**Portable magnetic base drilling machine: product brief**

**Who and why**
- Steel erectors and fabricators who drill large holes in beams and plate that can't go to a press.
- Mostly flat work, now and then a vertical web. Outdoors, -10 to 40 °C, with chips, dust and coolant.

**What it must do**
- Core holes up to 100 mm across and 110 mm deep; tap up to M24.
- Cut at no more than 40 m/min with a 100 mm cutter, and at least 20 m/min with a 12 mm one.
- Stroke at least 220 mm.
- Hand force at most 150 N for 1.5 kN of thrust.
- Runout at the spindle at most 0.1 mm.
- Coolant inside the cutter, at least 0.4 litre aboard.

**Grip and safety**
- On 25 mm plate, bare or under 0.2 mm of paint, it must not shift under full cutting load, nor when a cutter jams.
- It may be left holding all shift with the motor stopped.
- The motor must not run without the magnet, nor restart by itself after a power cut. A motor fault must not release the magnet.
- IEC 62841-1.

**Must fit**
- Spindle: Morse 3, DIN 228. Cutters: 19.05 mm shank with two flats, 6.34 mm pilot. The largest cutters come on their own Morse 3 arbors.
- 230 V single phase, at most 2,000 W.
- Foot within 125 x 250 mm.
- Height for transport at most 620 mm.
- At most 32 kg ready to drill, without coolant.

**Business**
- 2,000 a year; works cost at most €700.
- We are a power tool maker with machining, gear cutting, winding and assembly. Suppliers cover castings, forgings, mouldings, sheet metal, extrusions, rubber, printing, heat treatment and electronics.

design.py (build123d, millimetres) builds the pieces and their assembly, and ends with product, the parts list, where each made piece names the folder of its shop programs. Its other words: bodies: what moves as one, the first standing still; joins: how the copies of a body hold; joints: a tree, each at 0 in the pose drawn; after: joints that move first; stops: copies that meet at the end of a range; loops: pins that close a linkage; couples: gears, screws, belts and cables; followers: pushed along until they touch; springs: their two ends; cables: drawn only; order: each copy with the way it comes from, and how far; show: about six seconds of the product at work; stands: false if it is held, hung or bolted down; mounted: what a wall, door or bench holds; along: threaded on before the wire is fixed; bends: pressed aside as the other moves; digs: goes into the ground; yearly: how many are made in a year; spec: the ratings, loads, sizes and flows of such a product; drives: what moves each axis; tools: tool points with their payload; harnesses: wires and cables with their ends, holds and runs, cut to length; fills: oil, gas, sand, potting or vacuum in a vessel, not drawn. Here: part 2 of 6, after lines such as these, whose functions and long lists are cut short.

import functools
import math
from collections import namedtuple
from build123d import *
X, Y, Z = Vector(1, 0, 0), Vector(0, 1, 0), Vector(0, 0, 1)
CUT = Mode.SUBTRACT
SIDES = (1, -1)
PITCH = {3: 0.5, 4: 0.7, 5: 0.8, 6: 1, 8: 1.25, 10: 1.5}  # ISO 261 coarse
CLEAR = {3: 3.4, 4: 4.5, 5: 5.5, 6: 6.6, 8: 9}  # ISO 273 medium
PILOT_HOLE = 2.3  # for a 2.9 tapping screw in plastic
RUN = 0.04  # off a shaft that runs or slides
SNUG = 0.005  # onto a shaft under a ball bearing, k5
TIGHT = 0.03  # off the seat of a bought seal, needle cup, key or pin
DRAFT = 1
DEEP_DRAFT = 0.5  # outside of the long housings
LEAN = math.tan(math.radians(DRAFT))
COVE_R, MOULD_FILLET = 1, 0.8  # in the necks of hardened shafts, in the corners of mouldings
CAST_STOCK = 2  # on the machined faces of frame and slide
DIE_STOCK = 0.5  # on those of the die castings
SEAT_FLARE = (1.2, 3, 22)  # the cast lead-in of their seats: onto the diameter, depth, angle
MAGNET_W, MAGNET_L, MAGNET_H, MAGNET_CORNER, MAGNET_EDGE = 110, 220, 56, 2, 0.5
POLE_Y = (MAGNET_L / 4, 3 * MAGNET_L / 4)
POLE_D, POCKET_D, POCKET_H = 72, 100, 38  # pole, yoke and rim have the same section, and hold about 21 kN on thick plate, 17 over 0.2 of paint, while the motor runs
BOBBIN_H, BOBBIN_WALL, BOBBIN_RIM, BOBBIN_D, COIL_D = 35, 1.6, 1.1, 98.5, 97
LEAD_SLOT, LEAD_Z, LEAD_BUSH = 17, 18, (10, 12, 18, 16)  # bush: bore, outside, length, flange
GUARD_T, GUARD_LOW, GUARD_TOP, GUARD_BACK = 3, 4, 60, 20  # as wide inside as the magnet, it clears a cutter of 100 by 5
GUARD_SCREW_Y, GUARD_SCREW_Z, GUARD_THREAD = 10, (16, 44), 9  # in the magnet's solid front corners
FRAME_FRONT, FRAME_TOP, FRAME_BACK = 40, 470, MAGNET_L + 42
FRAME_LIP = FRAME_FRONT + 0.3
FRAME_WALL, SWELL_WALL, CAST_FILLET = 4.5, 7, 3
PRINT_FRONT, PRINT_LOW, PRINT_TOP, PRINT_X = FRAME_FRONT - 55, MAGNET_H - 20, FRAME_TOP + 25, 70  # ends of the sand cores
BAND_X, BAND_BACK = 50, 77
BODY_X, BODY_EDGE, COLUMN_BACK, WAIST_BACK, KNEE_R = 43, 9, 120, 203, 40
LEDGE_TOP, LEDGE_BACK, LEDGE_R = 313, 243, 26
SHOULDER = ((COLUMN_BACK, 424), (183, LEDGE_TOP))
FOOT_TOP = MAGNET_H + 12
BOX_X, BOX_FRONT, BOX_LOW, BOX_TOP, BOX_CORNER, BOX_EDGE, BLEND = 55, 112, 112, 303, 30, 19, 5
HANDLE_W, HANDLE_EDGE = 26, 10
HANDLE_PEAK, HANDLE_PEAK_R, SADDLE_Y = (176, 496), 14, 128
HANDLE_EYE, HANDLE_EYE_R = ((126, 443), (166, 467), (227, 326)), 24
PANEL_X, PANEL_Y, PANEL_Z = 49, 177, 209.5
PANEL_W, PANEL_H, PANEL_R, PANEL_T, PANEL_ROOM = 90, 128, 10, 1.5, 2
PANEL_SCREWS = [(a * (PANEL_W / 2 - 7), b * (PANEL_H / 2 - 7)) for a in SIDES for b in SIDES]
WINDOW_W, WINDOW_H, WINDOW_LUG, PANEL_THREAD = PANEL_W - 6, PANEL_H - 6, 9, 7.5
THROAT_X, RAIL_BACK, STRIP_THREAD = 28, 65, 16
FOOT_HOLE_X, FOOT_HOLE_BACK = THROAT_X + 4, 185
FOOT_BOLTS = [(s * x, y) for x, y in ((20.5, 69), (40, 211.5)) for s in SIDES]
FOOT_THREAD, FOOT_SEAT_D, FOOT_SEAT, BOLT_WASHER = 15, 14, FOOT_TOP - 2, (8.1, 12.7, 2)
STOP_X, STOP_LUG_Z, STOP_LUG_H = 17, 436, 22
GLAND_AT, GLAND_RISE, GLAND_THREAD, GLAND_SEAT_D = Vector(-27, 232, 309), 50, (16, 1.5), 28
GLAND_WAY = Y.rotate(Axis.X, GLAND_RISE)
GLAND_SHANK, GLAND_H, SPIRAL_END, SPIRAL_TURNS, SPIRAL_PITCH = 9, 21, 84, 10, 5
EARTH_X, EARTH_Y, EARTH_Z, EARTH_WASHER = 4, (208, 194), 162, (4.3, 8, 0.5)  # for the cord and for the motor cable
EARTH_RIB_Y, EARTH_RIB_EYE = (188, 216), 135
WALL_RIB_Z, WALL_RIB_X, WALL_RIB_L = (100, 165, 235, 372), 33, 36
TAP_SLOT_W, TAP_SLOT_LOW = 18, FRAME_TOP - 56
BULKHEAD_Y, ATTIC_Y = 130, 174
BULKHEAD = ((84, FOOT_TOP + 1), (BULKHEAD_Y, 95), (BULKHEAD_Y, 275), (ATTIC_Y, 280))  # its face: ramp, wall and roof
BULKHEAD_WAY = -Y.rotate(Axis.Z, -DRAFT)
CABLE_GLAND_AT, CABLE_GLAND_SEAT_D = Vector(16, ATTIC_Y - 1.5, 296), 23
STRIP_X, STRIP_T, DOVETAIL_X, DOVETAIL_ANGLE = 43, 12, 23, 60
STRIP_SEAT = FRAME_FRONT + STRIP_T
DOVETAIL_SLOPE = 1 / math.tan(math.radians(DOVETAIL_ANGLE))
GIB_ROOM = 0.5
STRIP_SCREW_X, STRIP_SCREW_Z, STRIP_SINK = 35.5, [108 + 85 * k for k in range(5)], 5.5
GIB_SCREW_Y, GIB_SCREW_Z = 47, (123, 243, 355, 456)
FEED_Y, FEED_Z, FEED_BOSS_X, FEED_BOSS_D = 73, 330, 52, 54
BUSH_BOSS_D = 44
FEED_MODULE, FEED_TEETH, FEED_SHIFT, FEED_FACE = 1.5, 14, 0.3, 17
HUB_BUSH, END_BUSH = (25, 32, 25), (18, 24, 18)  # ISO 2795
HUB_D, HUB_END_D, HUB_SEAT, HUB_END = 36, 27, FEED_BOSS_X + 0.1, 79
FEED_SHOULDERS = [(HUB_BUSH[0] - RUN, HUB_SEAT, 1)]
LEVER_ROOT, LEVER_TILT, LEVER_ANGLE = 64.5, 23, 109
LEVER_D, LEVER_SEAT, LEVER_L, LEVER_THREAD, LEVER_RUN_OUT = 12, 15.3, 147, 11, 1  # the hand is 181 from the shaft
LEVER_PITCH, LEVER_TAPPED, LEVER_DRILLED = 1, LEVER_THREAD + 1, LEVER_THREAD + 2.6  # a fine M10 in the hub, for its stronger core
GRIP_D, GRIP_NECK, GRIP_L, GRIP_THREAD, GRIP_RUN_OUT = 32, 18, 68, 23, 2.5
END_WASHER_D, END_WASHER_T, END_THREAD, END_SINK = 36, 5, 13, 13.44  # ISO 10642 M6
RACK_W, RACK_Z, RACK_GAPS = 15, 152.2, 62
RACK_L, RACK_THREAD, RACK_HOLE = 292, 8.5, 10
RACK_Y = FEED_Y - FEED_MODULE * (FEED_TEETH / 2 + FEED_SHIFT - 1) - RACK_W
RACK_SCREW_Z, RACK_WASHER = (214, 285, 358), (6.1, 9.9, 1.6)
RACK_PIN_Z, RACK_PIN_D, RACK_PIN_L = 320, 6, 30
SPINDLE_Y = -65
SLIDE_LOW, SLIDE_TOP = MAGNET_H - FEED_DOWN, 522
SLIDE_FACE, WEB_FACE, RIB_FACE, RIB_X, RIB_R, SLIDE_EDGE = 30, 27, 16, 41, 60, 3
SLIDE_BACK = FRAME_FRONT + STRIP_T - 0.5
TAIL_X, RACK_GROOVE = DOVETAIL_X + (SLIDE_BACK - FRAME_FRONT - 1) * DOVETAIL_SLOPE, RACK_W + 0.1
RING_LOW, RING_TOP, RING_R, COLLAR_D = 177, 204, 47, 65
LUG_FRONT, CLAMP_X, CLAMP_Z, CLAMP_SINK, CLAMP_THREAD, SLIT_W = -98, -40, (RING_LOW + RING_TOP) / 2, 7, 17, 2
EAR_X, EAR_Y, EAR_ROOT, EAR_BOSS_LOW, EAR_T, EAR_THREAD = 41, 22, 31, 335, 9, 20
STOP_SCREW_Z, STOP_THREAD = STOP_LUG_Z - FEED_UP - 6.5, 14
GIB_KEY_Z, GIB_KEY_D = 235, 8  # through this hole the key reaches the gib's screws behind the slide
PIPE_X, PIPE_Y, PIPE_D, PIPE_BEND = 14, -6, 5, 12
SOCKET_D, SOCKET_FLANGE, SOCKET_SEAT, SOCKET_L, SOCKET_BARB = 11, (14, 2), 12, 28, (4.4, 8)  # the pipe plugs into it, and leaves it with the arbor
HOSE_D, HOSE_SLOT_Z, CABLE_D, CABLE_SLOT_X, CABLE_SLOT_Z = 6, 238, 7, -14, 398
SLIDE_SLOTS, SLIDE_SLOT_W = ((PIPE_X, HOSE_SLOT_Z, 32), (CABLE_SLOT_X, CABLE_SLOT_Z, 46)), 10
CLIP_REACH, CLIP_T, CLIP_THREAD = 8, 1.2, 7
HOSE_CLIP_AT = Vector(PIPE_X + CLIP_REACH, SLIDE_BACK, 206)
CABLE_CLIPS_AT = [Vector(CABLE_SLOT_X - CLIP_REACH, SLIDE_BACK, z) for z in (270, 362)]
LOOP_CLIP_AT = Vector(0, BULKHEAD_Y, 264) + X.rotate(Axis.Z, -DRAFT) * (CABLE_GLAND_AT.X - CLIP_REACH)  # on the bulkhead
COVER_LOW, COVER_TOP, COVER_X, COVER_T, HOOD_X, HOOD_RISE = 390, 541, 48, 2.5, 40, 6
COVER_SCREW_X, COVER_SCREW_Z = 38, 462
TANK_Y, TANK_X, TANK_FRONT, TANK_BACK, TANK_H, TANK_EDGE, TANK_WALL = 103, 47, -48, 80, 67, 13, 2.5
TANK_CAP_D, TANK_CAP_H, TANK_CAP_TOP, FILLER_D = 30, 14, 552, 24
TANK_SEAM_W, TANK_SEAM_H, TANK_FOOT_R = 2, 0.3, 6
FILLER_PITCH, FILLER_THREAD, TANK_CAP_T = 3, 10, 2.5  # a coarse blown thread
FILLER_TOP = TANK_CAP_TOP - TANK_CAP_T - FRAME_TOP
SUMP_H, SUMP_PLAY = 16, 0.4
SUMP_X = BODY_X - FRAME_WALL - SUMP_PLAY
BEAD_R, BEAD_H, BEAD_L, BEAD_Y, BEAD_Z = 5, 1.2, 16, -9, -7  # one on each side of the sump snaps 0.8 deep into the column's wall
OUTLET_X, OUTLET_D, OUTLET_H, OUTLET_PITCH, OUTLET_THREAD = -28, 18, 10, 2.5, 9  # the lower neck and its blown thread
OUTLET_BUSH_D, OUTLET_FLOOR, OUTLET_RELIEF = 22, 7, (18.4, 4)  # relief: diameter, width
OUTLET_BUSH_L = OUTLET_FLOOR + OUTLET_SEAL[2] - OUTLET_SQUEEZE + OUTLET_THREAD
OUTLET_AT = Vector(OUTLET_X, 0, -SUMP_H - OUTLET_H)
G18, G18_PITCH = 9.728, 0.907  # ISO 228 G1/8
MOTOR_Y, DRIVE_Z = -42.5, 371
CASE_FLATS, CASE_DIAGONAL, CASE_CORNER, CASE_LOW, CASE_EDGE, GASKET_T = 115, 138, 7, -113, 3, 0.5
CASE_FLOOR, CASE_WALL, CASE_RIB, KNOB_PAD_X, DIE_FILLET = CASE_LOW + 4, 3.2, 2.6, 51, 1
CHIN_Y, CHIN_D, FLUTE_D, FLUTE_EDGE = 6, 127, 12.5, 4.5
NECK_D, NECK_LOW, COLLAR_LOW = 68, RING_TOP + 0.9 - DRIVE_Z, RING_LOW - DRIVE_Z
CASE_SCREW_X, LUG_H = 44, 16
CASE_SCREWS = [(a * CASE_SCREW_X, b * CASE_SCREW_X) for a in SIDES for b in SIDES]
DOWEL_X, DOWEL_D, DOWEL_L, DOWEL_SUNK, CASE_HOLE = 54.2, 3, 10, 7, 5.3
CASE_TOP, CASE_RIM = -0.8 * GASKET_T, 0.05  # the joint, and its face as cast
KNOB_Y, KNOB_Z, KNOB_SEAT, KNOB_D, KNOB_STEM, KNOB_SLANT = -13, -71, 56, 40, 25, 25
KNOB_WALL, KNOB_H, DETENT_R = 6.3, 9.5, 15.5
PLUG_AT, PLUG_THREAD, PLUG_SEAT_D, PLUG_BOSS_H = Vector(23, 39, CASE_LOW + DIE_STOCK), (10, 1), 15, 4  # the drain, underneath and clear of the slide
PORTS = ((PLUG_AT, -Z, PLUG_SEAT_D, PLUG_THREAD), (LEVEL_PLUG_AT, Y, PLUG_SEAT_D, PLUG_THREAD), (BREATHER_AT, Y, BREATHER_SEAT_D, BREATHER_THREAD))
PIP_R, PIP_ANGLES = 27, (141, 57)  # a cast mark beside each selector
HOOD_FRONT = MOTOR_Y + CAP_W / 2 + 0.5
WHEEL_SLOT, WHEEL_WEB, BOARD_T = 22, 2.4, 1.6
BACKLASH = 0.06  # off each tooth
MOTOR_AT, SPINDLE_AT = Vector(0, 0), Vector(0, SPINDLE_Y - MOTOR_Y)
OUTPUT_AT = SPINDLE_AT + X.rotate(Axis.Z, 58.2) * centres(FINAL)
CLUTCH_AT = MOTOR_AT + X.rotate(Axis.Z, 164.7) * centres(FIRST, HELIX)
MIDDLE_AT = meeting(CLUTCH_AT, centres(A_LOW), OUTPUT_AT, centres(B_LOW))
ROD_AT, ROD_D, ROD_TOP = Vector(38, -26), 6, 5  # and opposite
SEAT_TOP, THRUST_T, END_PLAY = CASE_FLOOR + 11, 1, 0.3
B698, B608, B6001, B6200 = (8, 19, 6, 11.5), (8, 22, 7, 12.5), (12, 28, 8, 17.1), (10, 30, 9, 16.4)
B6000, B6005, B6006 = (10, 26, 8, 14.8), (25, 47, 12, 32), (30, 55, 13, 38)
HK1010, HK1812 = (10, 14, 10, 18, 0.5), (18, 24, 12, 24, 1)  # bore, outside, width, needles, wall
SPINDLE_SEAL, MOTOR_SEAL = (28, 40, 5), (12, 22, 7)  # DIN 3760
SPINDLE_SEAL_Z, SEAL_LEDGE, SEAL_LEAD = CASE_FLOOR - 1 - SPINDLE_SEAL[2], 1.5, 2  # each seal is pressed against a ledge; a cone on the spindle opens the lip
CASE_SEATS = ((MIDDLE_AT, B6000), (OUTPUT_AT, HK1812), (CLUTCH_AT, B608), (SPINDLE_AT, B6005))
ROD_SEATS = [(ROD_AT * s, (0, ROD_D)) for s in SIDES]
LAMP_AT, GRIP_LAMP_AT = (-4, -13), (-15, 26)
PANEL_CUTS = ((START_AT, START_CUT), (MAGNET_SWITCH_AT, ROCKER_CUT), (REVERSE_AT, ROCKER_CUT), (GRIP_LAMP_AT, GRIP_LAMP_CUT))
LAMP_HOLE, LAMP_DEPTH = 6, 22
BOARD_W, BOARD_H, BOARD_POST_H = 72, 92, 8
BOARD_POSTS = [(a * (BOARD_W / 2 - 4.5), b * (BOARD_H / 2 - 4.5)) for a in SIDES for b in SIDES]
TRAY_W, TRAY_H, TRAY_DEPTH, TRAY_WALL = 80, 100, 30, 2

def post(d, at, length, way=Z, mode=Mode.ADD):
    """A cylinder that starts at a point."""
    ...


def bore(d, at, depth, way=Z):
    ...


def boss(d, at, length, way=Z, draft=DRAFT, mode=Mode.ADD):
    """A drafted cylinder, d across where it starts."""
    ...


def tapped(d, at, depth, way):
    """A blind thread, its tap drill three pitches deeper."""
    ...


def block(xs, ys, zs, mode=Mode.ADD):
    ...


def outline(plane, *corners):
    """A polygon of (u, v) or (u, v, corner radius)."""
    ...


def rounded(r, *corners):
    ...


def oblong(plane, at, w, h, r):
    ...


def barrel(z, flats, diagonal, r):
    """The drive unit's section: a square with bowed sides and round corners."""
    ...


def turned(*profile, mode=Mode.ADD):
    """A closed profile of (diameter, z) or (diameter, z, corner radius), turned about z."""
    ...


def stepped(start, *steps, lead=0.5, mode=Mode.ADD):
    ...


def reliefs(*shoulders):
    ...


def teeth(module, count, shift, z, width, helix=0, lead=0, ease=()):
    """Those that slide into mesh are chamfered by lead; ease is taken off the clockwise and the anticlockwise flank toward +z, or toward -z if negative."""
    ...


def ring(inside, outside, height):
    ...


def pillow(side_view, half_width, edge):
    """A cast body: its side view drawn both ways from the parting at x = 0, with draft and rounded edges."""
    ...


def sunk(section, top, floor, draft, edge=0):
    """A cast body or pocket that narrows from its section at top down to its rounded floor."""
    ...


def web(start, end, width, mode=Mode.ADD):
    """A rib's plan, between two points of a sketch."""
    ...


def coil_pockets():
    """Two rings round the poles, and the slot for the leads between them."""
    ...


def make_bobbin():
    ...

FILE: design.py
def make_potting():
    with BuildPart() as potting:
        extrude(coil_pockets(), POCKET_H)
        split(bisect_by=Plane.XY.offset(0.5))  # stays clear of the sole
        with Locations(*COILS):
            add(make_bobbin(), mode=CUT)
            add(ring(POLE_D, COIL_D, BOBBIN_H), mode=CUT)
        block((-6, 6), POLE_Y, (LEAD_Z - 4, POCKET_H), CUT)  # the leads and their taped joints lie here, and the resin closes round them
    return potting.part


def make_cutter_guard():
    """Sawn from an extruded section; it is clear, so that the pilot pin can be seen on its mark."""
    side = MAGNET_W / 2
    with BuildPart() as guard:
        for half, mode in ((side + GUARD_T, Mode.ADD), (side, CUT)):
            extrude(oblong(Plane.XY.offset(GUARD_LOW), (0, SPINDLE_Y + MAGNET_L / 2), 2 * half, MAGNET_L + 2 * half, half), GUARD_TOP - GUARD_LOW, mode=mode)
        block((-MAGNET_W, MAGNET_W), (GUARD_BACK, 2 * MAGNET_L), (0, 2 * GUARD_TOP), CUT)
        for s in SIDES:
            for z in GUARD_SCREW_Z:
                bore(CLEAR[5], (s * side, GUARD_SCREW_Y, z), GUARD_T, X * s)
    return guard.part


# Frame


def frame_body():
    """Column, waist and the ledge under the handle; they run out past the front, top and foot, where they are cut off."""
    knee, heel = SHOULDER
    low, top = MAGNET_H - 36, FRAME_TOP + 40
    side = outline(
        Plane.YZ,
        *rounded(15, (0, low), (WAIST_BACK, low)), (WAIST_BACK, BOX_LOW + BOX_CORNER), (LEDGE_BACK, PANEL_Z, 15), (LEDGE_BACK, LEDGE_TOP, LEDGE_R),
        *rounded(KNEE_R, heel, knee), *rounded(15, (COLUMN_BACK, top), (0, top)),
    )
    return pillow(side, BODY_X, BODY_EDGE)


def frame_box(inset):
    """The electrical compartment, with its bowed back."""
    front, back, low, top = BOX_FRONT + inset, FRAME_BACK - inset, BOX_LOW + inset, BOX_TOP - inset
    with BuildSketch(Plane.YZ) as side:
        with BuildLine():
            Polyline((back - 4, top), (front, top), (front, low), (back - 11, low))
            ThreePointArc((back - 11, low), (back, 230), (back - 4, top))
        make_face()
        fillet(side.vertices(), BOX_CORNER - inset)
    return pillow(side.sketch, BOX_X - inset, BOX_EDGE - inset)


def frame_handle():
    """Both its ends flare into the body."""
    root, spring, (neck, crown, foot) = COLUMN_BACK - 25, BOX_TOP - 25, HANDLE_EYE
    with BuildSketch(Plane.YZ) as side:
        with BuildLine():
            Polyline(HANDLE_PEAK, (root, FRAME_TOP - 18), (root, 382), neck, crown)
            ThreePointArc(crown, (213, 392), foot)
            Polyline(foot, (170, spring), (257, spring))
            ThreePointArc((257, spring), (241, 392), HANDLE_PEAK)
        make_face()
        for y, z, r in (*rounded(HANDLE_EYE_R, *HANDLE_EYE), (*HANDLE_PEAK, HANDLE_PEAK_R)):
            fillet(side.vertices().sort_by_distance((y, z, 0))[0], r)
    with BuildPart() as handle:
        extrude(side.sketch, HANDLE_W / 2, dir=X, taper=DRAFT)
        fillet([e for e in handle.faces().sort_by(Axis.X)[-1].edges() if e.center().Y > root + 1 and e.center().Z > spring + 1], HANDLE_EDGE)
        mirror(about=Plane.YZ)
    return handle.part


def gland_pad():
    with BuildPart() as pad:
        side = Plane((0, GLAND_AT.Y, GLAND_AT.Z), x_dir=GLAND_WAY, z_dir=-X)
        extrude(outline(side, (-GLAND_SHANK, -12), (1.5, -12), (1.5, 12), (-GLAND_SHANK, 12)), 11.5 - GLAND_AT.X, taper=DRAFT)
        fillet(pad.faces().sort_by(Axis.X)[0].edges().filter_by(Axis((0, 0, 0), GLAND_WAY)), 11)
    return pad.part


def under_shoulder(y):
    """The point on the inside of the frame's sloping back."""
    (back, knee), (heel, ledge) = SHOULDER
    slope = (knee - ledge) / (heel - back)
    return y, knee - slope * (y - back) - FRAME_WALL * math.hypot(1, slope)


def column_core():
    """The room ahead of the bulkhead, for pinion, hose and cable; its sand core has prints at front, top and foot."""
    back, corner, channel = COLUMN_BACK - FRAME_WALL, CAST_FILLET + 1, STRIP_SEAT - CAST_STOCK
    side = outline(
        Plane.YZ,
        *rounded(corner, (back, PRINT_TOP), (RAIL_BACK, PRINT_TOP), (RAIL_BACK, FOOT_TOP + 0.5), *BULKHEAD, under_shoulder(ATTIC_Y)), (*under_shoulder(back), KNEE_R + FRAME_WALL),
    )
    front, low, top = BOX_FRONT + SWELL_WALL, BOX_LOW + BOX_CORNER - SWELL_WALL, BOX_TOP - SWELL_WALL
    eaves, ridge = ((y - 1, z + 1) for y, z in BULKHEAD[2:])
    swell = outline(Plane.YZ, *rounded(corner, (front, low), (eaves[0], low), eaves, ridge, (ridge[0], top)), (front, top, BOX_CORNER - SWELL_WALL))
    with BuildPart() as core:
        add(pillow(side, BODY_X - FRAME_WALL, CAST_FILLET))
        for s in SIDES:
            boss(BUSH_BOSS_D, (s * THROAT_X, FEED_Y, FEED_Z), BODY_X - THROAT_X, X * s, -2 * DRAFT, CUT)
            fillet(core.edges(Select.NEW), CAST_FILLET - 1)
            ribs = [oblong(Plane.YZ.offset(s * WALL_RIB_X), (RAIL_BACK, z), 2 * WALL_RIB_L, 0.8 * FRAME_WALL, FRAME_WALL).face() for z in WALL_RIB_Z]  # they brace the rails
            extrude(ribs, BODY_X - WALL_RIB_X, dir=X * s, taper=-3 * DRAFT, mode=CUT)
            fillet(core.edges(Select.NEW), CAST_FILLET - 1)
        with Locations((0, TANK_Y, FRAME_TOP)):
            add(tank_beads(-SUMP_PLAY))
        boss(CABLE_GLAND_SEAT_D - 4, CABLE_GLAND_AT - Y * 1.5, FRAME_WALL, Y, -45, CUT)
        add(pillow(swell, PANEL_X - FRAME_WALL, CAST_FILLET))
        block((-THROAT_X, THROAT_X), (PRINT_FRONT, RAIL_BACK + 2 * corner), (FOOT_TOP, PRINT_TOP - corner))
        for width, reach, height in ((2 * THROAT_X, SLIDE_BACK + 10, FOOT_TOP), (RACK_W + 4, RAIL_BACK + 1, FOOT_TOP), (2 * (STRIP_X - CAST_STOCK), channel, PRINT_TOP - corner)):
            extrude(oblong(Plane.XY.offset(PRINT_LOW), (0, (PRINT_FRONT + reach) / 2), width, reach - PRINT_FRONT, CAST_FILLET), height - PRINT_LOW)  # the slide comes in from below
        block((STOP_X - 4, THROAT_X), (SLIDE_BACK + 1, SLIDE_BACK + 10), (STOP_LUG_Z, STOP_LUG_Z + STOP_LUG_H), CUT)  # its upper stop
    return core.part


def compartment_core():
    """The electrical compartment, which the bulkhead shuts off from fingers, chips and coolant; its core has prints in both windows and the foot."""
    toe, knee, eaves, ridge = ((y + FRAME_WALL, z - FRAME_WALL) for y, z in BULKHEAD)
    front, attic, waist, corner = knee[0] + 1, ridge[0] + 1, WAIST_BACK - FRAME_WALL, CAST_FILLET + 1
    rim = FRAME_WALL + PANEL_ROOM
    back, low, top = PANEL_Y + PANEL_W / 2 + rim, PANEL_Z - PANEL_H / 2 - rim, PANEL_Z + PANEL_H / 2 + rim
    round_recess = outline(
        Plane.YZ,
        (front, BOX_LOW), (front, low, rim), *rounded(PANEL_R + rim, (back, low), (back, top)), (attic, top, rim), (attic, BOX_TOP), (FRAME_BACK, BOX_TOP), (FRAME_BACK, BOX_LOW),
    )
    back, low, top = back + 2 * corner, low - 2 * corner, top + 2 * corner
    under_recess = outline(Plane.YZ, *rounded(corner, (front + 1, low), (front + 1, eaves[1] - 0.5), (attic + 1, ridge[1] - 0.5), (attic + 1, top), (back, top), (back, low)))
    ramp = lambda z: (toe[0] + (z - toe[1]) * (knee[0] - toe[0]) / (knee[1] - toe[1]), z)
    ledge, ceiling = LEDGE_BACK - FRAME_WALL, LEDGE_TOP - FRAME_WALL
    stem = outline(
        Plane.YZ,
        *rounded(corner, ramp(FOOT_TOP), knee, eaves, ridge, (ridge[0], ceiling + 7)), (ridge[0] + 16, ceiling, KNEE_R / 2), (ledge, ceiling, LEDGE_R - FRAME_WALL),
        *rounded(corner, (ledge, PANEL_Z), (waist, PANEL_Z), (waist, FOOT_TOP)),
    )
    foot_hole = outline(Plane.YZ, *rounded(corner, (toe[0] + 1, PRINT_LOW), (toe[0] + 1, toe[1]), (front, knee[1]), (FOOT_HOLE_BACK, knee[1]), (FOOT_HOLE_BACK, PRINT_LOW)))
    with BuildSketch(Plane.YZ) as window:  # a lug in each corner takes a screw
        with Locations((PANEL_Y, PANEL_Z)):
            Rectangle(WINDOW_W, WINDOW_H - 2 * WINDOW_LUG)
            Rectangle(WINDOW_W - 2 * WINDOW_LUG, WINDOW_H)
        fillet(window.vertices(), corner)
    with BuildPart() as core:
        add(frame_box(FRAME_WALL))
        add(pillow(round_recess, BOX_X, 0), mode=Mode.INTERSECT)
        fillet(core.edges(Select.NEW), CAST_FILLET)
        add([pillow(under_recess, PANEL_X - FRAME_WALL, CAST_FILLET), pillow(stem, BODY_X - FRAME_WALL, CAST_FILLET), pillow(window.sketch, PRINT_X, 0)])
        with BuildSketch(Plane.YZ):  # rib for the earth screws, with an eye for a cable tie
            with Locations((sum(EARTH_RIB_Y) / 2, MAGNET_H)):
                RectangleRounded(EARTH_RIB_Y[1] - EARTH_RIB_Y[0], EARTH_Z + 6 - MAGNET_H, 5, align=(Align.CENTER, Align.MIN))
            with Locations((EARTH_RIB_Y[0] + 11, EARTH_RIB_EYE)):
                Circle(6, mode=CUT)
        extrude(amount=EARTH_X, both=True, mode=CUT)
        fillet(core.edges(Select.NEW), CAST_FILLET - 1)
        add(pillow(foot_hole, FOOT_HOLE_X, CAST_FILLET))
        add(gland_pad(), mode=CUT)
    return core.part


def frame_bounds(front, low, top):
    """The side view within front, sole and top; only the handle rises above it."""
    back, peak, saddle = FRAME_BACK + 2, HANDLE_PEAK[1], SADDLE_Y - 3
    return outline(Plane.YZ, (front, low), (back, low), (back, peak), (saddle, peak), (saddle, top), (front, top))


def frame_blank():
    """What the two halves of the die enclose, with stock on front, top, sole and the feed shaft's bosses."""
    front, low, top = FRAME_LIP - CAST_STOCK - 0.5, MAGNET_H - CAST_STOCK - 0.5, FRAME_TOP + CAST_STOCK + 0.5
    with BuildSketch(Plane.YZ) as band:
        Polygon((0, 20), (MAGNET_L, 20), (MAGNET_L, FOOT_TOP), (BAND_BACK, FOOT_TOP), (BAND_BACK, FRAME_TOP + 20), (0, FRAME_TOP + 20), align=None)
        with Locations((FEED_Y, FEED_Z)):
            Circle(36)
        fillet([v for v in band.vertices() if abs(v.X - BAND_BACK) < 0.01 and v.Y < FRAME_TOP], 10)
        fillet(band.vertices().sort_by_distance((MAGNET_L, FOOT_TOP, 0))[0], 2.5)
    with BuildPart() as blank:
        add(frame_body())
        add(pillow(band.sketch, BAND_X, 2))
        fillet([e for e in blank.edges(Select.NEW) if low < e.center().Z < top and e.center().Y > front], CAST_FILLET)
        for body in (frame_box(0), frame_handle()):
            add(body)
            fillet(blank.edges(Select.NEW), BLEND)
        add(pillow(frame_bounds(front, low, top), BOX_X + 1, 0), mode=Mode.INTERSECT)
        add(gland_pad())
        for s, bush in zip(SIDES, (HUB_BUSH, END_BUSH)):
            face = FEED_BOSS_X + CAST_STOCK / 2
            boss(FEED_BOSS_D + 2, (s * BAND_X, FEED_Y, FEED_Z), face - BAND_X, X * s, 25)
            boss(bush[1] - CAST_STOCK, (s * face, FEED_Y, FEED_Z), face - THROAT_X, -X * s, 2 * DRAFT, CUT)
            seat = Plane((s * PANEL_X, PANEL_Y, PANEL_Z), x_dir=Y, z_dir=X * s)
            extrude(oblong(seat, (0, 0), PANEL_W + 2 * PANEL_ROOM, PANEL_H + 2 * PANEL_ROOM, PANEL_R + PANEL_ROOM), 10, taper=-3 * DRAFT, mode=CUT)
            fillet(blank.faces().sort_by_distance(seat.origin)[0].edges(), PANEL_ROOM - 0.2)
    return blank.part


def make_frame():
    blank, cores = frame_blank(), [column_core(), compartment_core()]
    with BuildPart() as frame:
        add(blank)
        add(cores, mode=CUT)
        extrude(frame_bounds(FRAME_LIP, MAGNET_H, FRAME_TOP), BOX_X + 1, both=True, mode=Mode.INTERSECT)
        with Locations(*FOOT_BOLTS):
            bore(CLEAR[8], Z * MAGNET_H, FOOT_TOP - MAGNET_H)
            bore(FOOT_SEAT_D, Z * FOOT_SEAT, 4)
        extrude(oblong(Plane.YZ.offset(-BAND_X), (TANK_Y, FRAME_TOP), TAP_SLOT_W, 2 * (FRAME_TOP - TAP_SLOT_LOW), 6.5), BAND_X - THROAT_X, mode=CUT)

        # Guide and feed
        block((-STRIP_X, STRIP_X), (FRAME_FRONT, STRIP_SEAT), (MAGNET_H, FRAME_TOP), CUT)
        for s, bush in zip(SIDES, (HUB_BUSH, END_BUSH)):
            bore(FEED_BOSS_D + 2, (s * FEED_BOSS_X, FEED_Y, FEED_Z), CAST_STOCK, X * s)
            bore(bush[1], (s * FEED_BOSS_X, FEED_Y, FEED_Z), FEED_BOSS_X - THROAT_X, -X * s)
        with Locations(*((s * STRIP_SCREW_X, 0, z) for s in SIDES for z in STRIP_SCREW_Z)):
            tapped(5, Y * STRIP_SEAT, STRIP_THREAD, Y)
        with Locations(*(Z * z for z in GIB_SCREW_Z)):
            bore(5, (STRIP_X, GIB_SCREW_Y), BAND_X - STRIP_X, X)

        # Electrical compartment
        with Locations(*((0, PANEL_Y + y, PANEL_Z + z) for y, z in PANEL_SCREWS)):
            for s in SIDES:
                tapped(3, X * s * PANEL_X, PANEL_THREAD, -X * s)
        for at, way, seat, depth in ((GLAND_AT, GLAND_WAY, GLAND_SEAT_D, 30), (CABLE_GLAND_AT, -Y, CABLE_GLAND_SEAT_D, GLAND_SHANK)):
            bore(seat, at, 5, way)
            bore(GLAND_THREAD[0], at, depth, -way)
        bore(3, LOOP_CLIP_AT, CLIP_THREAD, -BULKHEAD_WAY)
        with Locations(*(Y * y for y in EARTH_Y)):
            bore(4, (EARTH_X, 0, EARTH_Z), 2 * EARTH_X, -X)
    return frame.part


def strip(outer):
    """A right-hand dovetail strip, its front face on y = 0 and its lower end on z = 0."""
    with BuildPart() as part:
        section = outline(Plane.XY, (DOVETAIL_X + DOVETAIL_SLOPE, 0), (outer, 0), (outer, STRIP_T), (DOVETAIL_X + STRIP_T * DOVETAIL_SLOPE, STRIP_T), (DOVETAIL_X + DOVETAIL_SLOPE, 1))
        extrude(section, FRAME_TOP - MAGNET_H)
        for z in STRIP_SCREW_Z:
            bore(CLEAR[5], (STRIP_SCREW_X, 0, z - MAGNET_H), STRIP_T, Y)
            bore(10, (STRIP_SCREW_X, 0, z - MAGNET_H), STRIP_SINK, Y)
    return part.part


def make_gib_strip():
    return strip(STRIP_X - GIB_ROOM)


def make_guide_strip():
    with BuildPart() as part:
        add(strip(STRIP_X))
        mirror(about=Plane.YZ, mode=Mode.REPLACE)
    return part.part


# Slide and feed


def arm_cores():
    """One side core forms the collar's bore and the pockets under arm and apron."""
    with BuildPart() as cores:
        for low, top, front, back in ((SLIDE_LOW - 5, RING_LOW + 12, RIB_FACE + 6, FRAME_FRONT - 6), (RING_LOW - 5, RING_LOW + 17, -24, 8)):
            extrude(oblong(Plane.XY.offset(low), (0, (front + back) / 2), 76, back - front, 5), top - low, taper=2 * DRAFT)
            fillet(cores.faces().sort_by(Axis.Z)[-1].edges(), 3)
        boss(SOCKET_FLANGE[0] + 3, (PIPE_X, PIPE_Y, RING_LOW), RING_TOP - RING_LOW, draft=-2 * DRAFT, mode=CUT)
        boss(COLLAR_D - CAST_STOCK, (0, SPINDLE_Y, RING_LOW - 5), RING_TOP - RING_LOW + 7, draft=2 * DRAFT)
    return cores.part


def slide_casting():
    """Its die parts behind the plate; everything ahead of that is drafted."""
    parting, nose, low, top, ledge = FRAME_FRONT + CAST_STOCK, SPINDLE_Y - RING_R - 1, SLIDE_LOW - CAST_STOCK, SLIDE_TOP + CAST_STOCK, DRIVE_Z + CAST_STOCK
    upper, lower = (lambda y, *r: (y, RING_TOP + (y - SPINDLE_Y) * LEAN, *r)), (lambda y, *r: (y, RING_LOW - (y - SPINDLE_Y) * LEAN, *r))
    flank = lambda s, y: (s * (BAND_X - (parting - y) * LEAN), y)
    with BuildPart() as bay:  # between the ribs
        floor = upper(WEB_FACE)[1]
        extrude(outline(Plane.XZ.offset(-WEB_FACE), (-RIB_X, floor), (RIB_X, floor), (RIB_X, top), (-RIB_X, top)), 100, taper=-DRAFT)
        fillet(bay.faces().sort_by(Axis.Y)[-1].edges(), 3)
    with BuildPart() as ear:
        inner = 2 * EAR_X - BAND_X
        extrude(outline(Plane.XZ.offset(-parting), (inner, EAR_BOSS_LOW), (BAND_X, EAR_BOSS_LOW), (BAND_X, ledge), (inner, ledge)), parting - EAR_Y + BAND_X - EAR_X, taper=DRAFT)
        fillet(ear.faces().sort_by(Axis.Y)[0].edges().filter_by(Axis.Z), 8)
        fillet(ear.faces().sort_by(Axis.Z)[0].edges().sort_by(Axis.Y)[:-1], SLIDE_EDGE - 1)
    with BuildPart() as casting:
        side = outline(
            Plane.YZ,
            (parting, low), (parting, top), (SLIDE_FACE, top - 0.5), (SLIDE_FACE, ledge - 0.5, 2), (RIB_FACE, ledge - 1), upper(RIB_FACE, RIB_R),
            upper(nose), lower(nose), lower(RIB_FACE, 6), (RIB_FACE, low + 0.7),
        )
        extrude(side, BAND_X + 1, both=True)
        with BuildSketch(Plane.XY.offset(low)) as plan:
            Polygon(flank(-1, parting), flank(-1, LUG_FRONT), (0, LUG_FRONT), (RING_R, SPINDLE_Y), flank(1, 0), flank(1, parting), align=None)
            with Locations((0, SPINDLE_Y)):
                Circle(RING_R)
            for corner, r in zip(plan.vertices().filter_by_position(Axis.Y, LUG_FRONT - 0.01, LUG_FRONT + 0.01).sort_by(Axis.X), (SLIDE_EDGE + 0.5, 2 * SLIDE_EDGE)):
                fillet(plan.vertices().sort_by_distance(corner)[0], r)
        extrude(amount=top - low, mode=Mode.INTERSECT)
        rims = casting.edges(Select.NEW).filter_by_position(Axis.Y, nose, RIB_FACE + 1).filter_by_position(Axis.Z, SLIDE_LOW, DRIVE_Z)
        fillet(rims - rims.filter_by(Axis.Z).filter_by_position(Axis.Y, nose, 1), SLIDE_EDGE)
        add(bay.part, mode=CUT)
        add([ear.part, ear.part.mirror(Plane.YZ)])
        extrude(oblong(Plane.XZ.offset(-parting), (0, (low + top) / 2), 2 * (TAIL_X + CAST_STOCK), top - low, 2), FRAME_FRONT - SLIDE_BACK, taper=2 * DRAFT)
        add(arm_cores(), mode=CUT)
    return casting.part


def make_slide():
    with BuildPart() as slide:
        add(slide_casting())
        half = [(BAND_X, SPINDLE_Y - RING_R - 1), (BAND_X, FRAME_FRONT), (DOVETAIL_X, FRAME_FRONT), (TAIL_X, SLIDE_BACK - 1), (TAIL_X, SLIDE_BACK), (RACK_GROOVE / 2, SLIDE_BACK), (RACK_GROOVE / 2, RACK_Y)]
        extrude(outline(Plane.XY.offset(SLIDE_LOW), *half, *((-x, y) for x, y in half[::-1])), SLIDE_TOP - SLIDE_LOW, mode=Mode.INTERSECT)
        block((-BAND_X, BAND_X), (0, SLIDE_FACE), (DRIVE_Z, SLIDE_TOP), CUT)
        for s in SIDES:
            tapped(8, (s * EAR_X, EAR_Y, DRIVE_Z), EAR_THREAD, -Z)
            bore(5, (s * COVER_SCREW_X, SLIDE_FACE, COVER_SCREW_Z), FRAME_FRONT - SLIDE_FACE, Y)
        for z in RACK_SCREW_Z:
            bore(CLEAR[6], (0, WEB_FACE, z), SLIDE_BACK - WEB_FACE, Y)
        bore(RACK_PIN_D, (0, WEB_FACE, RACK_PIN_Z), SLIDE_BACK - WEB_FACE, Y)
        tapped(8, (STOP_X, SLIDE_BACK, STOP_SCREW_Z), STOP_THREAD, -Y)
        bore(GIB_KEY_D, (STRIP_SCREW_X, FRAME_FRONT, GIB_KEY_Z), FRAME_FRONT - WEB_FACE + 1, -Y)

        # Clamp for the gearcase's collar
        bore(COLLAR_D, (0, SPINDLE_Y, SLIDE_LOW), RING_TOP - SLIDE_LOW + 2)
        block((-BAND_X, 0), (SPINDLE_Y - SLIT_W / 2, SPINDLE_Y + SLIT_W / 2), (SLIDE_LOW, RING_TOP + 2), CUT)
        bore(11, (CLAMP_X, LUG_FRONT - 5, CLAMP_Z), CLAMP_SINK + 5, Y)
        bore(CLEAR[6], (CLAMP_X, LUG_FRONT, CLAMP_Z), SPINDLE_Y - LUG_FRONT, Y)
        tapped(6, (CLAMP_X, SPINDLE_Y, CLAMP_Z), CLAMP_THREAD, Y)

        # Ways for the coolant and the motor cable
        bore(SOCKET_D, (PIPE_X, PIPE_Y, RING_LOW), RING_TOP - RING_LOW + 2)
        for x, z, length in SLIDE_SLOTS:
            extrude(oblong(Plane.XZ.offset(-SLIDE_BACK), (x, z), SLIDE_SLOT_W, length, SLIDE_SLOT_W), SLIDE_BACK - WEB_FACE, mode=CUT)
        for at in (HOSE_CLIP_AT, *CABLE_CLIPS_AT):
            tapped(3, at, CLIP_THREAD, -Y)
    return slide.part


def hood(inset, y):
    """The arch that bridges from the slide's top to the motor cap."""
    half, low, crown = HOOD_X - inset, SLIDE_TOP + inset, COVER_TOP - inset
    with BuildSketch(Plane.XZ.offset(-y)) as arch:
        with BuildLine():
            Polyline((-half, crown - HOOD_RISE), (-half, low), (half, low), (half, crown - HOOD_RISE))
            ThreePointArc((half, crown - HOOD_RISE), (0, crown), (-half, crown - HOOD_RISE))
        make_face()
        fillet(arch.vertices().group_by(Axis.Y)[-1], 4 - inset)
    return arch.sketch


def hood_room():
    with BuildPart() as room:
        extrude(hood(COVER_T, FRAME_FRONT), FRAME_FRONT - HOOD_FRONT - COVER_T, taper=DRAFT)
    return room.part


def make_slide_cover():
    seat = Plane.XZ.offset(-SLIDE_FACE)
    with BuildPart() as cover:
        extrude(oblong(seat, (0, (COVER_LOW + SLIDE_TOP) / 2), 2 * COVER_X, SLIDE_TOP - COVER_LOW, 2), COVER_T)
        extrude(hood(0, SLIDE_FACE), COVER_T)
        extrude(hood(0, SLIDE_FACE - COVER_T), SLIDE_FACE - COVER_T - HOOD_FRONT, taper=DRAFT)
        extrude(hood(0, SLIDE_FACE), SLIDE_FACE - FRAME_FRONT, taper=DRAFT)
        add(hood_room(), mode=CUT)
        extrude(outline(seat, (-31, 502, 2), (-31, 477, 2), (0, 491, 2), (31, 477, 2), (31, 502, 2)), COVER_T, mode=CUT)
        extrude(oblong(seat, (CABLE_SLOT_X - 3, COVER_LOW), 24, 76, 6), COVER_T, mode=CUT)  # for the motor cable
        for s in SIDES:
            bore(CLEAR[5], (s * COVER_SCREW_X, SLIDE_FACE, COVER_SCREW_Z), COVER_T, -Y)
    return cover.part


def make_rack():
    """Its back lies on y = 0 and its lower end on z = 0."""
    pitch, slope = math.pi * FEED_MODULE, math.tan(math.radians(20))
    floor, mouth = (pitch / 4 + BACKLASH / 2 + depth * FEED_MODULE * slope for depth in (-1.25, 1))
    root = RACK_W - 2.25 * FEED_MODULE
    with BuildPart() as rack:
        gaps = [(y, (k + 0.5) * pitch + z) for k in range(RACK_GAPS) for y, z in ((RACK_W, -mouth), (root, -floor), (root, floor), (RACK_W, mouth))]
        extrude(outline(Plane.YZ, (0, 0), (RACK_W, 0), *gaps, (RACK_W, RACK_L), (0, RACK_L)), RACK_W / 2, both=True)
        for z in RACK_SCREW_Z:
            bore(6, (0, 0, z - RACK_Z), RACK_THREAD, Y)
            bore(6 - PITCH[6], (0, 0, z - RACK_Z), RACK_HOLE, Y)
        bore(RACK_PIN_D, (0, 0, RACK_PIN_Z - RACK_Z), RACK_HOLE - 1, Y)
    return rack.part


def lever_planes():
    """On the feed shaft, whose axis is z: where each lever seats, facing outward."""
    ways = [X.rotate(Axis.Y, -LEVER_TILT).rotate(Axis.Z, angle) for angle in (0, 120, 240)]
    return [Plane(Z * LEVER_ROOT + way * LEVER_SEAT, z_dir=way) for way in ways]


def feed_journals(stock=0):
    """From the shaft's small end to the hub."""
    small, large = END_BUSH[0] - RUN, HUB_BUSH[0] - RUN
    return (
        (small - 1, -HUB_SEAT), (small + stock, 0.5 + stock / 2 - HUB_SEAT), (small, THROAT_X - 6), (large, THROAT_X - 2),
        (large + stock, THROAT_X - 1.8), (large + stock, HUB_SEAT), (HUB_D, HUB_SEAT),
    )


def feed_hub():
    return (HUB_D, HUB_SEAT + 5), (HUB_END_D, HUB_END, 2)


def make_feed_shaft():
    with BuildPart() as shaft:
        turned((0, -HUB_SEAT), *feed_journals(), *feed_hub(), (0, HUB_END))
        reliefs(*FEED_SHOULDERS)
        teeth(FEED_MODULE, FEED_TEETH, FEED_SHIFT, -FEED_FACE / 2, FEED_FACE)
        tapped(6, (0, 0, -HUB_SEAT), END_THREAD, Z)
        for seat in lever_planes():
            bore(LEVER_D + 1, seat.origin, 6, seat.z_dir)
            for d, depth in ((10.2, LEVER_RUN_OUT), (10, LEVER_TAPPED), (10 - LEVER_PITCH, LEVER_DRILLED)):
                bore(d, seat.origin, depth, -seat.z_dir)
    return shaft.part


def make_end_washer():
    with BuildPart() as washer:
        turned(
            (CLEAR[6], 0), (END_WASHER_D, 0), (END_WASHER_D, END_WASHER_T - 1), (END_WASHER_D - 2, END_WASHER_T),
            (END_SINK, END_WASHER_T), (CLEAR[6], END_WASHER_T - (END_SINK - CLEAR[6]) / 2),
        )
    return washer.part


def make_lever():
    with BuildPart() as lever:
        stepped(-LEVER_THREAD, (10, 0), (LEVER_D, LEVER_L), (10, LEVER_L + GRIP_THREAD), lead=1)
    return lever.part


def make_grip():
    r, centre = GRIP_D / 2, GRIP_L - GRIP_D / 2
    with BuildPart() as grip:
        with BuildSketch(Plane.XZ):
            with BuildLine():
                waist = Vector(0, centre) + X.rotate(Axis.Z, -8) * r
                Polyline((0, GRIP_L), (0, 0), (GRIP_NECK / 2, 0), waist)
                ThreePointArc(waist, Vector(0, centre) + X.rotate(Axis.Z, 45) * r, (0, GRIP_L))
            make_face()
        revolve(axis=Axis.Z)
        turned((0, 0), (10.4, 0), (10.2, GRIP_RUN_OUT), (10, GRIP_RUN_OUT), (10, GRIP_THREAD + 3), (8, GRIP_THREAD + 3), (7, centre + 4, 3), (0, centre + 4), mode=CUT)  # moulded M10
    return grip.part


# Coolant tank


def tank_beads(inset):
    """They hold the tank in the column against a straight pull of about 240 N; it is rocked in and out with about 60."""
    r = BEAD_R - inset
    with BuildPart() as beads:
        with Locations(*((s * (SUMP_X + BEAD_H - BEAD_R), BEAD_Y, BEAD_Z) for s in SIDES)):
            Cylinder(r, BEAD_L - 2 * inset, rotation=(90, 0, 90))
        fillet(beads.edges().filter_by(GeomType.CIRCLE), r - 1)
    return beads.part


def tank_skin(inset=0):
    """Blown in a mould that parts across both necks, at y = 0."""
    saddle, peak = SADDLE_Y - TANK_Y - 2, (HANDLE_PEAK[0] - TANK_Y - 2, HANDLE_PEAK[1] - FRAME_TOP)
    rise = peak[1] / (peak[0] - saddle)
    sump_front, sump_back = RAIL_BACK - TANK_Y + 9, COLUMN_BACK - FRAME_WALL - TANK_Y - 1
    side = outline(Plane.YZ, (TANK_FRONT, -20), (TANK_BACK, -20), (TANK_BACK, 42, TANK_EDGE + 2), (50, TANK_H, TANK_EDGE + 8), (TANK_FRONT, TANK_H, TANK_EDGE + 2))
    underside = outline(Plane.YZ, (-60, 0), (saddle, 0, 10), (90, (90 - saddle) * rise), (90, -30), (-60, -30))
    recess = outline(Plane.XY.offset(-20), (-38, -60), (38, -60), *rounded(10, (14, -35), (-14, -35)))  # the rack passes here
    if inset:
        side, underside, recess = offset(side, -inset), offset(underside, inset), offset(recess, inset)
    with BuildPart() as skin:
        extrude(side, TANK_X - inset, both=True)
        fillet([e for e in skin.faces().filter_by(Axis.X).edges() if e.center().Z > -15], TANK_EDGE - inset)
        extrude(recess, TANK_H + 30, dir=Z, mode=CUT)
        fillet([e for e in skin.edges(Select.NEW) if e.center().Z > -15], 8 - inset)
        extrude(underside, TANK_X + 1, both=True, mode=CUT)
        fillet(skin.edges(Select.NEW), TANK_FOOT_R - inset)
        extrude(oblong(Plane.XY.offset(inset - SUMP_H), (0, (sump_front + sump_back) / 2), 2 * (SUMP_X - inset), sump_back - sump_front - 2 * inset, 7 - inset), 2 * SUMP_H)
        fillet(skin.edges(Select.NEW), 0.4 + inset)
        fillet(skin.faces().sort_by(Axis.Z)[0].edges(), 5 - inset)
        add(tank_beads(inset))
        post(FILLER_D - 2 * inset, Z * FILLER_TOP, 20, -Z)
        fillet(skin.edges(Select.NEW), 0.8 + inset)
        post(OUTLET_D - 2 * inset, OUTLET_AT, OUTLET_H + 8)
        fillet(skin.edges(Select.NEW), 0.4 + inset)
        if not inset:  # the mould's seam
            half, crown = TANK_X + TANK_SEAM_H, TANK_H + TANK_SEAM_H
            extrude(outline(Plane.XZ, (half, TANK_FOOT_R), *rounded(TANK_EDGE + TANK_SEAM_H, (half, crown), (-half, crown)), (-half, TANK_FOOT_R)), TANK_SEAM_W / 2, both=True, taper=22)
    return skin.part


def make_tank():
    skin, room = tank_skin(), tank_skin(TANK_WALL)
    with BuildPart() as tank:
        add(skin)
        add(room, mode=CUT)
    return tank.part

def make_outlet_bush():
    """Screwed over the tank's lower neck onto a rubber washer, it takes the tap's G1/8; the tap, in its slot, keeps it from turning. Knurled outside."""
    with BuildPart() as bush:
        post(OUTLET_BUSH_D, (0, 0, 0), OUTLET_BUSH_L)
        chamfer(bush.faces().sort_by(Axis.Z)[-1].edges(), 0.5)
        bore(G18, (0, 0, 0), OUTLET_FLOOR)
        bore(OUTLET_D, Z * OUTLET_FLOOR, OUTLET_BUSH_L)
        bore(OUTLET_RELIEF[0], Z * OUTLET_FLOOR, OUTLET_RELIEF[1])
    return bush.part


def make_tank_cap():
    roof = TANK_CAP_H - TANK_CAP_T
    with BuildPart() as cap:
        turned((FILLER_D, 0), (TANK_CAP_D, 0), (TANK_CAP_D - 0.5, TANK_CAP_H, 1.5), (0, TANK_CAP_H), (0, roof), (FILLER_D, roof))
        for angle in range(0, 360, 15):
            boss(1.8, X.rotate(Axis.Z, angle) * (TANK_CAP_D / 2 + 0.4) + Z * 2, TANK_CAP_H, draft=-DRAFT, mode=CUT)
        bore(1.2, (0, 0, 0), TANK_CAP_H)  # vent
    return cap.part


# Electrical compartment


def panel_blank(thickness):
    with BuildPart() as plate:
        with BuildSketch():
            RectangleRounded(PANEL_W, PANEL_H, PANEL_R)
            with Locations(*PANEL_SCREWS):
                Circle(CLEAR[3] / 2, mode=CUT)
        extrude(amount=thickness)
    return plate.part


def make_side_plate():
    return panel_blank(PANEL_T)


def make_board_tray():
    """It lies under the side plate, insulates the magnet board and keeps drips and the coolant hose off it."""
    floor = Plane.XY.offset(TRAY_WALL)
    with BuildPart() as tray:
        add(panel_blank(TRAY_WALL))
        extrude(oblong(floor, (0, 0), TRAY_W, TRAY_H, 5), TRAY_DEPTH, taper=DEEP_DRAFT)
        extrude(oblong(floor, (0, 0), TRAY_W - 2 * TRAY_WALL, TRAY_H - 2 * TRAY_WALL, 3), TRAY_DEPTH, taper=-DEEP_DRAFT, mode=CUT)
        fillet([e for e in tray.edges().filter_by_position(Axis.Z, TRAY_WALL, TRAY_WALL) if abs(e.center().X) < TRAY_W / 2 + 1 and abs(e.center().Y) < TRAY_H / 2 + 1], MOULD_FILLET)
        for x, y in BOARD_POSTS:
            boss(6, (x, y, TRAY_WALL), BOARD_POST_H)
            fillet(tray.edges(Select.LAST).sort_by(Axis.Z)[0], MOULD_FILLET)
            bore(PILOT_HOLE, (x, y, TRAY_WALL + BOARD_POST_H), BOARD_POST_H + 0.6, -Z)
    return tray.part


def make_magnet_board():
    with BuildPart() as board:
        with BuildSketch():
            RectangleRounded(BOARD_W, BOARD_H, 2)
            with Locations(*BOARD_POSTS):
                Circle(1.6, mode=CUT)
        extrude(amount=BOARD_T)
    return board.part


def make_switch_panel():
    with BuildPart() as panel:
        add(panel_blank(PANEL_T))
        with BuildSketch():
            for at, size in PANEL_CUTS:
                with Locations(at):
                    Rectangle(*size)
            with Locations(LAMP_AT):
                Circle(LAMP_HOLE / 2)
        extrude(amount=PANEL_T, mode=CUT)
    return panel.part


# Gearbox


def seat_d(size):
    """H7 for the ball bearings that come in on their shafts, M7 for the spindle's; all else is pressed in harder."""
    if size in (B698, B608, B6000, B6001):
        return size[1] + 2 * SNUG
    return size[1] - (2 * SNUG if size in (B6005, B6006) else TIGHT)


def seat_floor(size):
    """In the gearcase, where the output shaft's long cup reaches deepest."""
    return SEAT_TOP - size[2] if size == HK1812 else CASE_FLOOR


def cored_seat(d, at, depth, way):
    flare, flare_depth, flare_angle = SEAT_FLARE
    boss(d - 2 * DIE_STOCK, at, depth, way, 2, CUT)
    boss(d + flare, at, flare_depth, way, flare_angle, CUT)


def flutes(inset):
    """The notch that each corner of the gearcase has under its screw."""
    with BuildSketch() as notches:
        pitch = 2 * CASE_SCREW_X - FLUTE_D + 30
        with GridLocations(pitch, pitch, 2, 2):
            RectangleRounded(30 + 2 * inset, 30 + 2 * inset, FLUTE_D / 2 + inset)
    return notches.sketch


def case_window(inset=0):
    """The gearcase's inside at the joint, with a flat pad behind each selector."""
    corner = 9
    with BuildSketch() as window:
        add(barrel(0, CASE_FLATS, CASE_DIAGONAL, CASE_CORNER))
        offset(amount=-CASE_WALL - corner)
        add(flutes(CASE_WALL + corner), mode=CUT)
        with PolarLocations(KNOB_PAD_X - corner, 2), Locations((0, 2 * KNOB_Y)):
            RectangleRounded(40, 96, 2 * corner, align=(Align.MIN, Align.CENTER), mode=CUT)
        offset(amount=corner - inset)
    return window.sketch


def floor_pockets(inset):
    """What the bearing bosses and their ribs leave open of the gearcase's floor."""
    corner, wall = 1.6, CASE_FLATS / 2
    ribs = (
        (OUTPUT_AT, MIDDLE_AT), (OUTPUT_AT, (wall, OUTPUT_AT.Y)), (OUTPUT_AT, CASE_SCREWS[0]), (MIDDLE_AT, (MIDDLE_AT.X, wall)), (CLUTCH_AT, (-wall, 0)), (CLUTCH_AT, -ROD_AT), (CLUTCH_AT, MIDDLE_AT),
        (SPINDLE_AT, (0, -wall)), (SPINDLE_AT, (-wall, SPINDLE_AT.Y)), (SPINDLE_AT, ROD_AT), (ROD_AT, CASE_SCREWS[1]), (-ROD_AT, CASE_SCREWS[2]),
    )
    with BuildSketch() as pockets:
        add(case_window(inset + corner))
        for at, size in (*CASE_SEATS, *ROD_SEATS):
            with Locations(at):
                Circle(size[1] / 2 + (CASE_WALL if size[0] else CASE_RIB) + corner, mode=CUT)
        for start, end in ribs:
            web(start, end, CASE_RIB + 2 * corner, CUT)
        offset(amount=corner)
    return pockets.sketch


def gearcase_room():
    with BuildPart() as room:
        add(sunk(case_window(), CASE_RIM, SEAT_TOP, DRAFT))
        add(sunk(floor_pockets((CASE_RIM - SEAT_TOP) * LEAN), SEAT_TOP, CASE_FLOOR, 2.5 * DRAFT, DIE_FILLET))
        boss(PLUG_SEAT_D, (PLUG_AT.X, PLUG_AT.Y, CASE_FLOOR), PLUG_BOSS_H, draft=10, mode=CUT)
    return room.part


def gearcase_skin():
    flange = barrel(0, CASE_FLATS, CASE_DIAGONAL, CASE_CORNER)
    with BuildSketch() as fluted:
        offset(flange, -FLUTE_EDGE)
        add(flutes(FLUTE_EDGE), mode=CUT)
        offset(amount=FLUTE_EDGE)
    with BuildPart() as chin:
        turned((0, CASE_RIM), (CHIN_D + 27, CASE_RIM), (CHIN_D + 8, -62, 200), (CHIN_D, CASE_LOW, 5), (0, CASE_LOW))
    with BuildPart() as skin:
        add([sunk(flange, CASE_RIM, -LUG_H, DEEP_DRAFT), sunk(fluted.sketch, CASE_RIM, CASE_LOW, DEEP_DRAFT, CASE_EDGE)])
        with Locations((0, CHIN_Y)):
            add(chin.part, mode=Mode.INTERSECT)  # the front corners draw in toward the neck
    return skin.part


def neck_core():
    """It reaches up round the seal's boss."""
    mouth, seat, roof, seal_boss = COLLAR_LOW - DIE_STOCK, B6006[1] - DIE_STOCK, CASE_FLOOR - CASE_WALL, SPINDLE_SEAL_Z - SEAL_LEDGE
    with BuildPart() as core:
        turned(
            (0, mouth), (seat + 2.5, mouth), (seat, mouth + 1.5),
            *rounded(DIE_FILLET, (seat - 2 * (roof - COLLAR_LOW) * LEAN, roof), (SPINDLE_SEAL[1] + 5.5, roof), (SPINDLE_SEAL[1] + 5, seal_boss)), (0, seal_boss),
        )
    return core.part


def gearcase_casting():
    with BuildPart() as case:
        add(gearcase_skin())
        boss(NECK_D, SPINDLE_AT + Z * CASE_FLOOR, CASE_FLOOR - NECK_LOW, -Z, DEEP_DRAFT)
        boss(COLLAR_D + 3 * DIE_STOCK, SPINDLE_AT + Z * NECK_LOW, NECK_LOW - COLLAR_LOW + DIE_STOCK, -Z, DEEP_DRAFT)
        for seat, angle in zip(map(knob_plane, SIDES), PIP_ANGLES):
            boss(KNOB_D + 6, seat.offset(-7).origin, 7 + DIE_STOCK, seat.z_dir, 14)
            pip = seat.from_local_coords(X.rotate(Axis.Z, angle) * PIP_R)
            boss(6, pip - seat.z_dir, 2.8, seat.z_dir, 35)
        for at, way, seat, _ in PORTS[1:]:
            boss(seat, at - way * 7, 7 + DIE_STOCK, way, 2 * DRAFT)
        add(gearcase_room(), mode=CUT)
        for x, y in CASE_SCREWS:
            boss(CASE_HOLE + 1, (x, y, CASE_RIM), LUG_H + 1, -Z, 2, CUT)
        with Locations(SPINDLE_AT):
            add(neck_core(), mode=CUT)
        boss(SPINDLE_SEAL[0] + 6, SPINDLE_AT + Z * CASE_FLOOR, 12, -Z, 3, CUT)
        cored_seat(SPINDLE_SEAL[1], SPINDLE_AT + Z * (CASE_FLOOR + DIE_STOCK), CASE_FLOOR - SPINDLE_SEAL_Z, -Z)
        for at, size in (*CASE_SEATS, *ROD_SEATS):
            cored_seat(size[1], at + Z * SEAT_TOP, SEAT_TOP - seat_floor(size) - DIE_STOCK, -Z)
        with Locations(*map(knob_plane, SIDES)), Locations(Rot(0, 0, -KNOB_SLANT)):
            cored_seat(KNOB_STEM, Z, KNOB_WALL + 2, -Z)
    return case.part
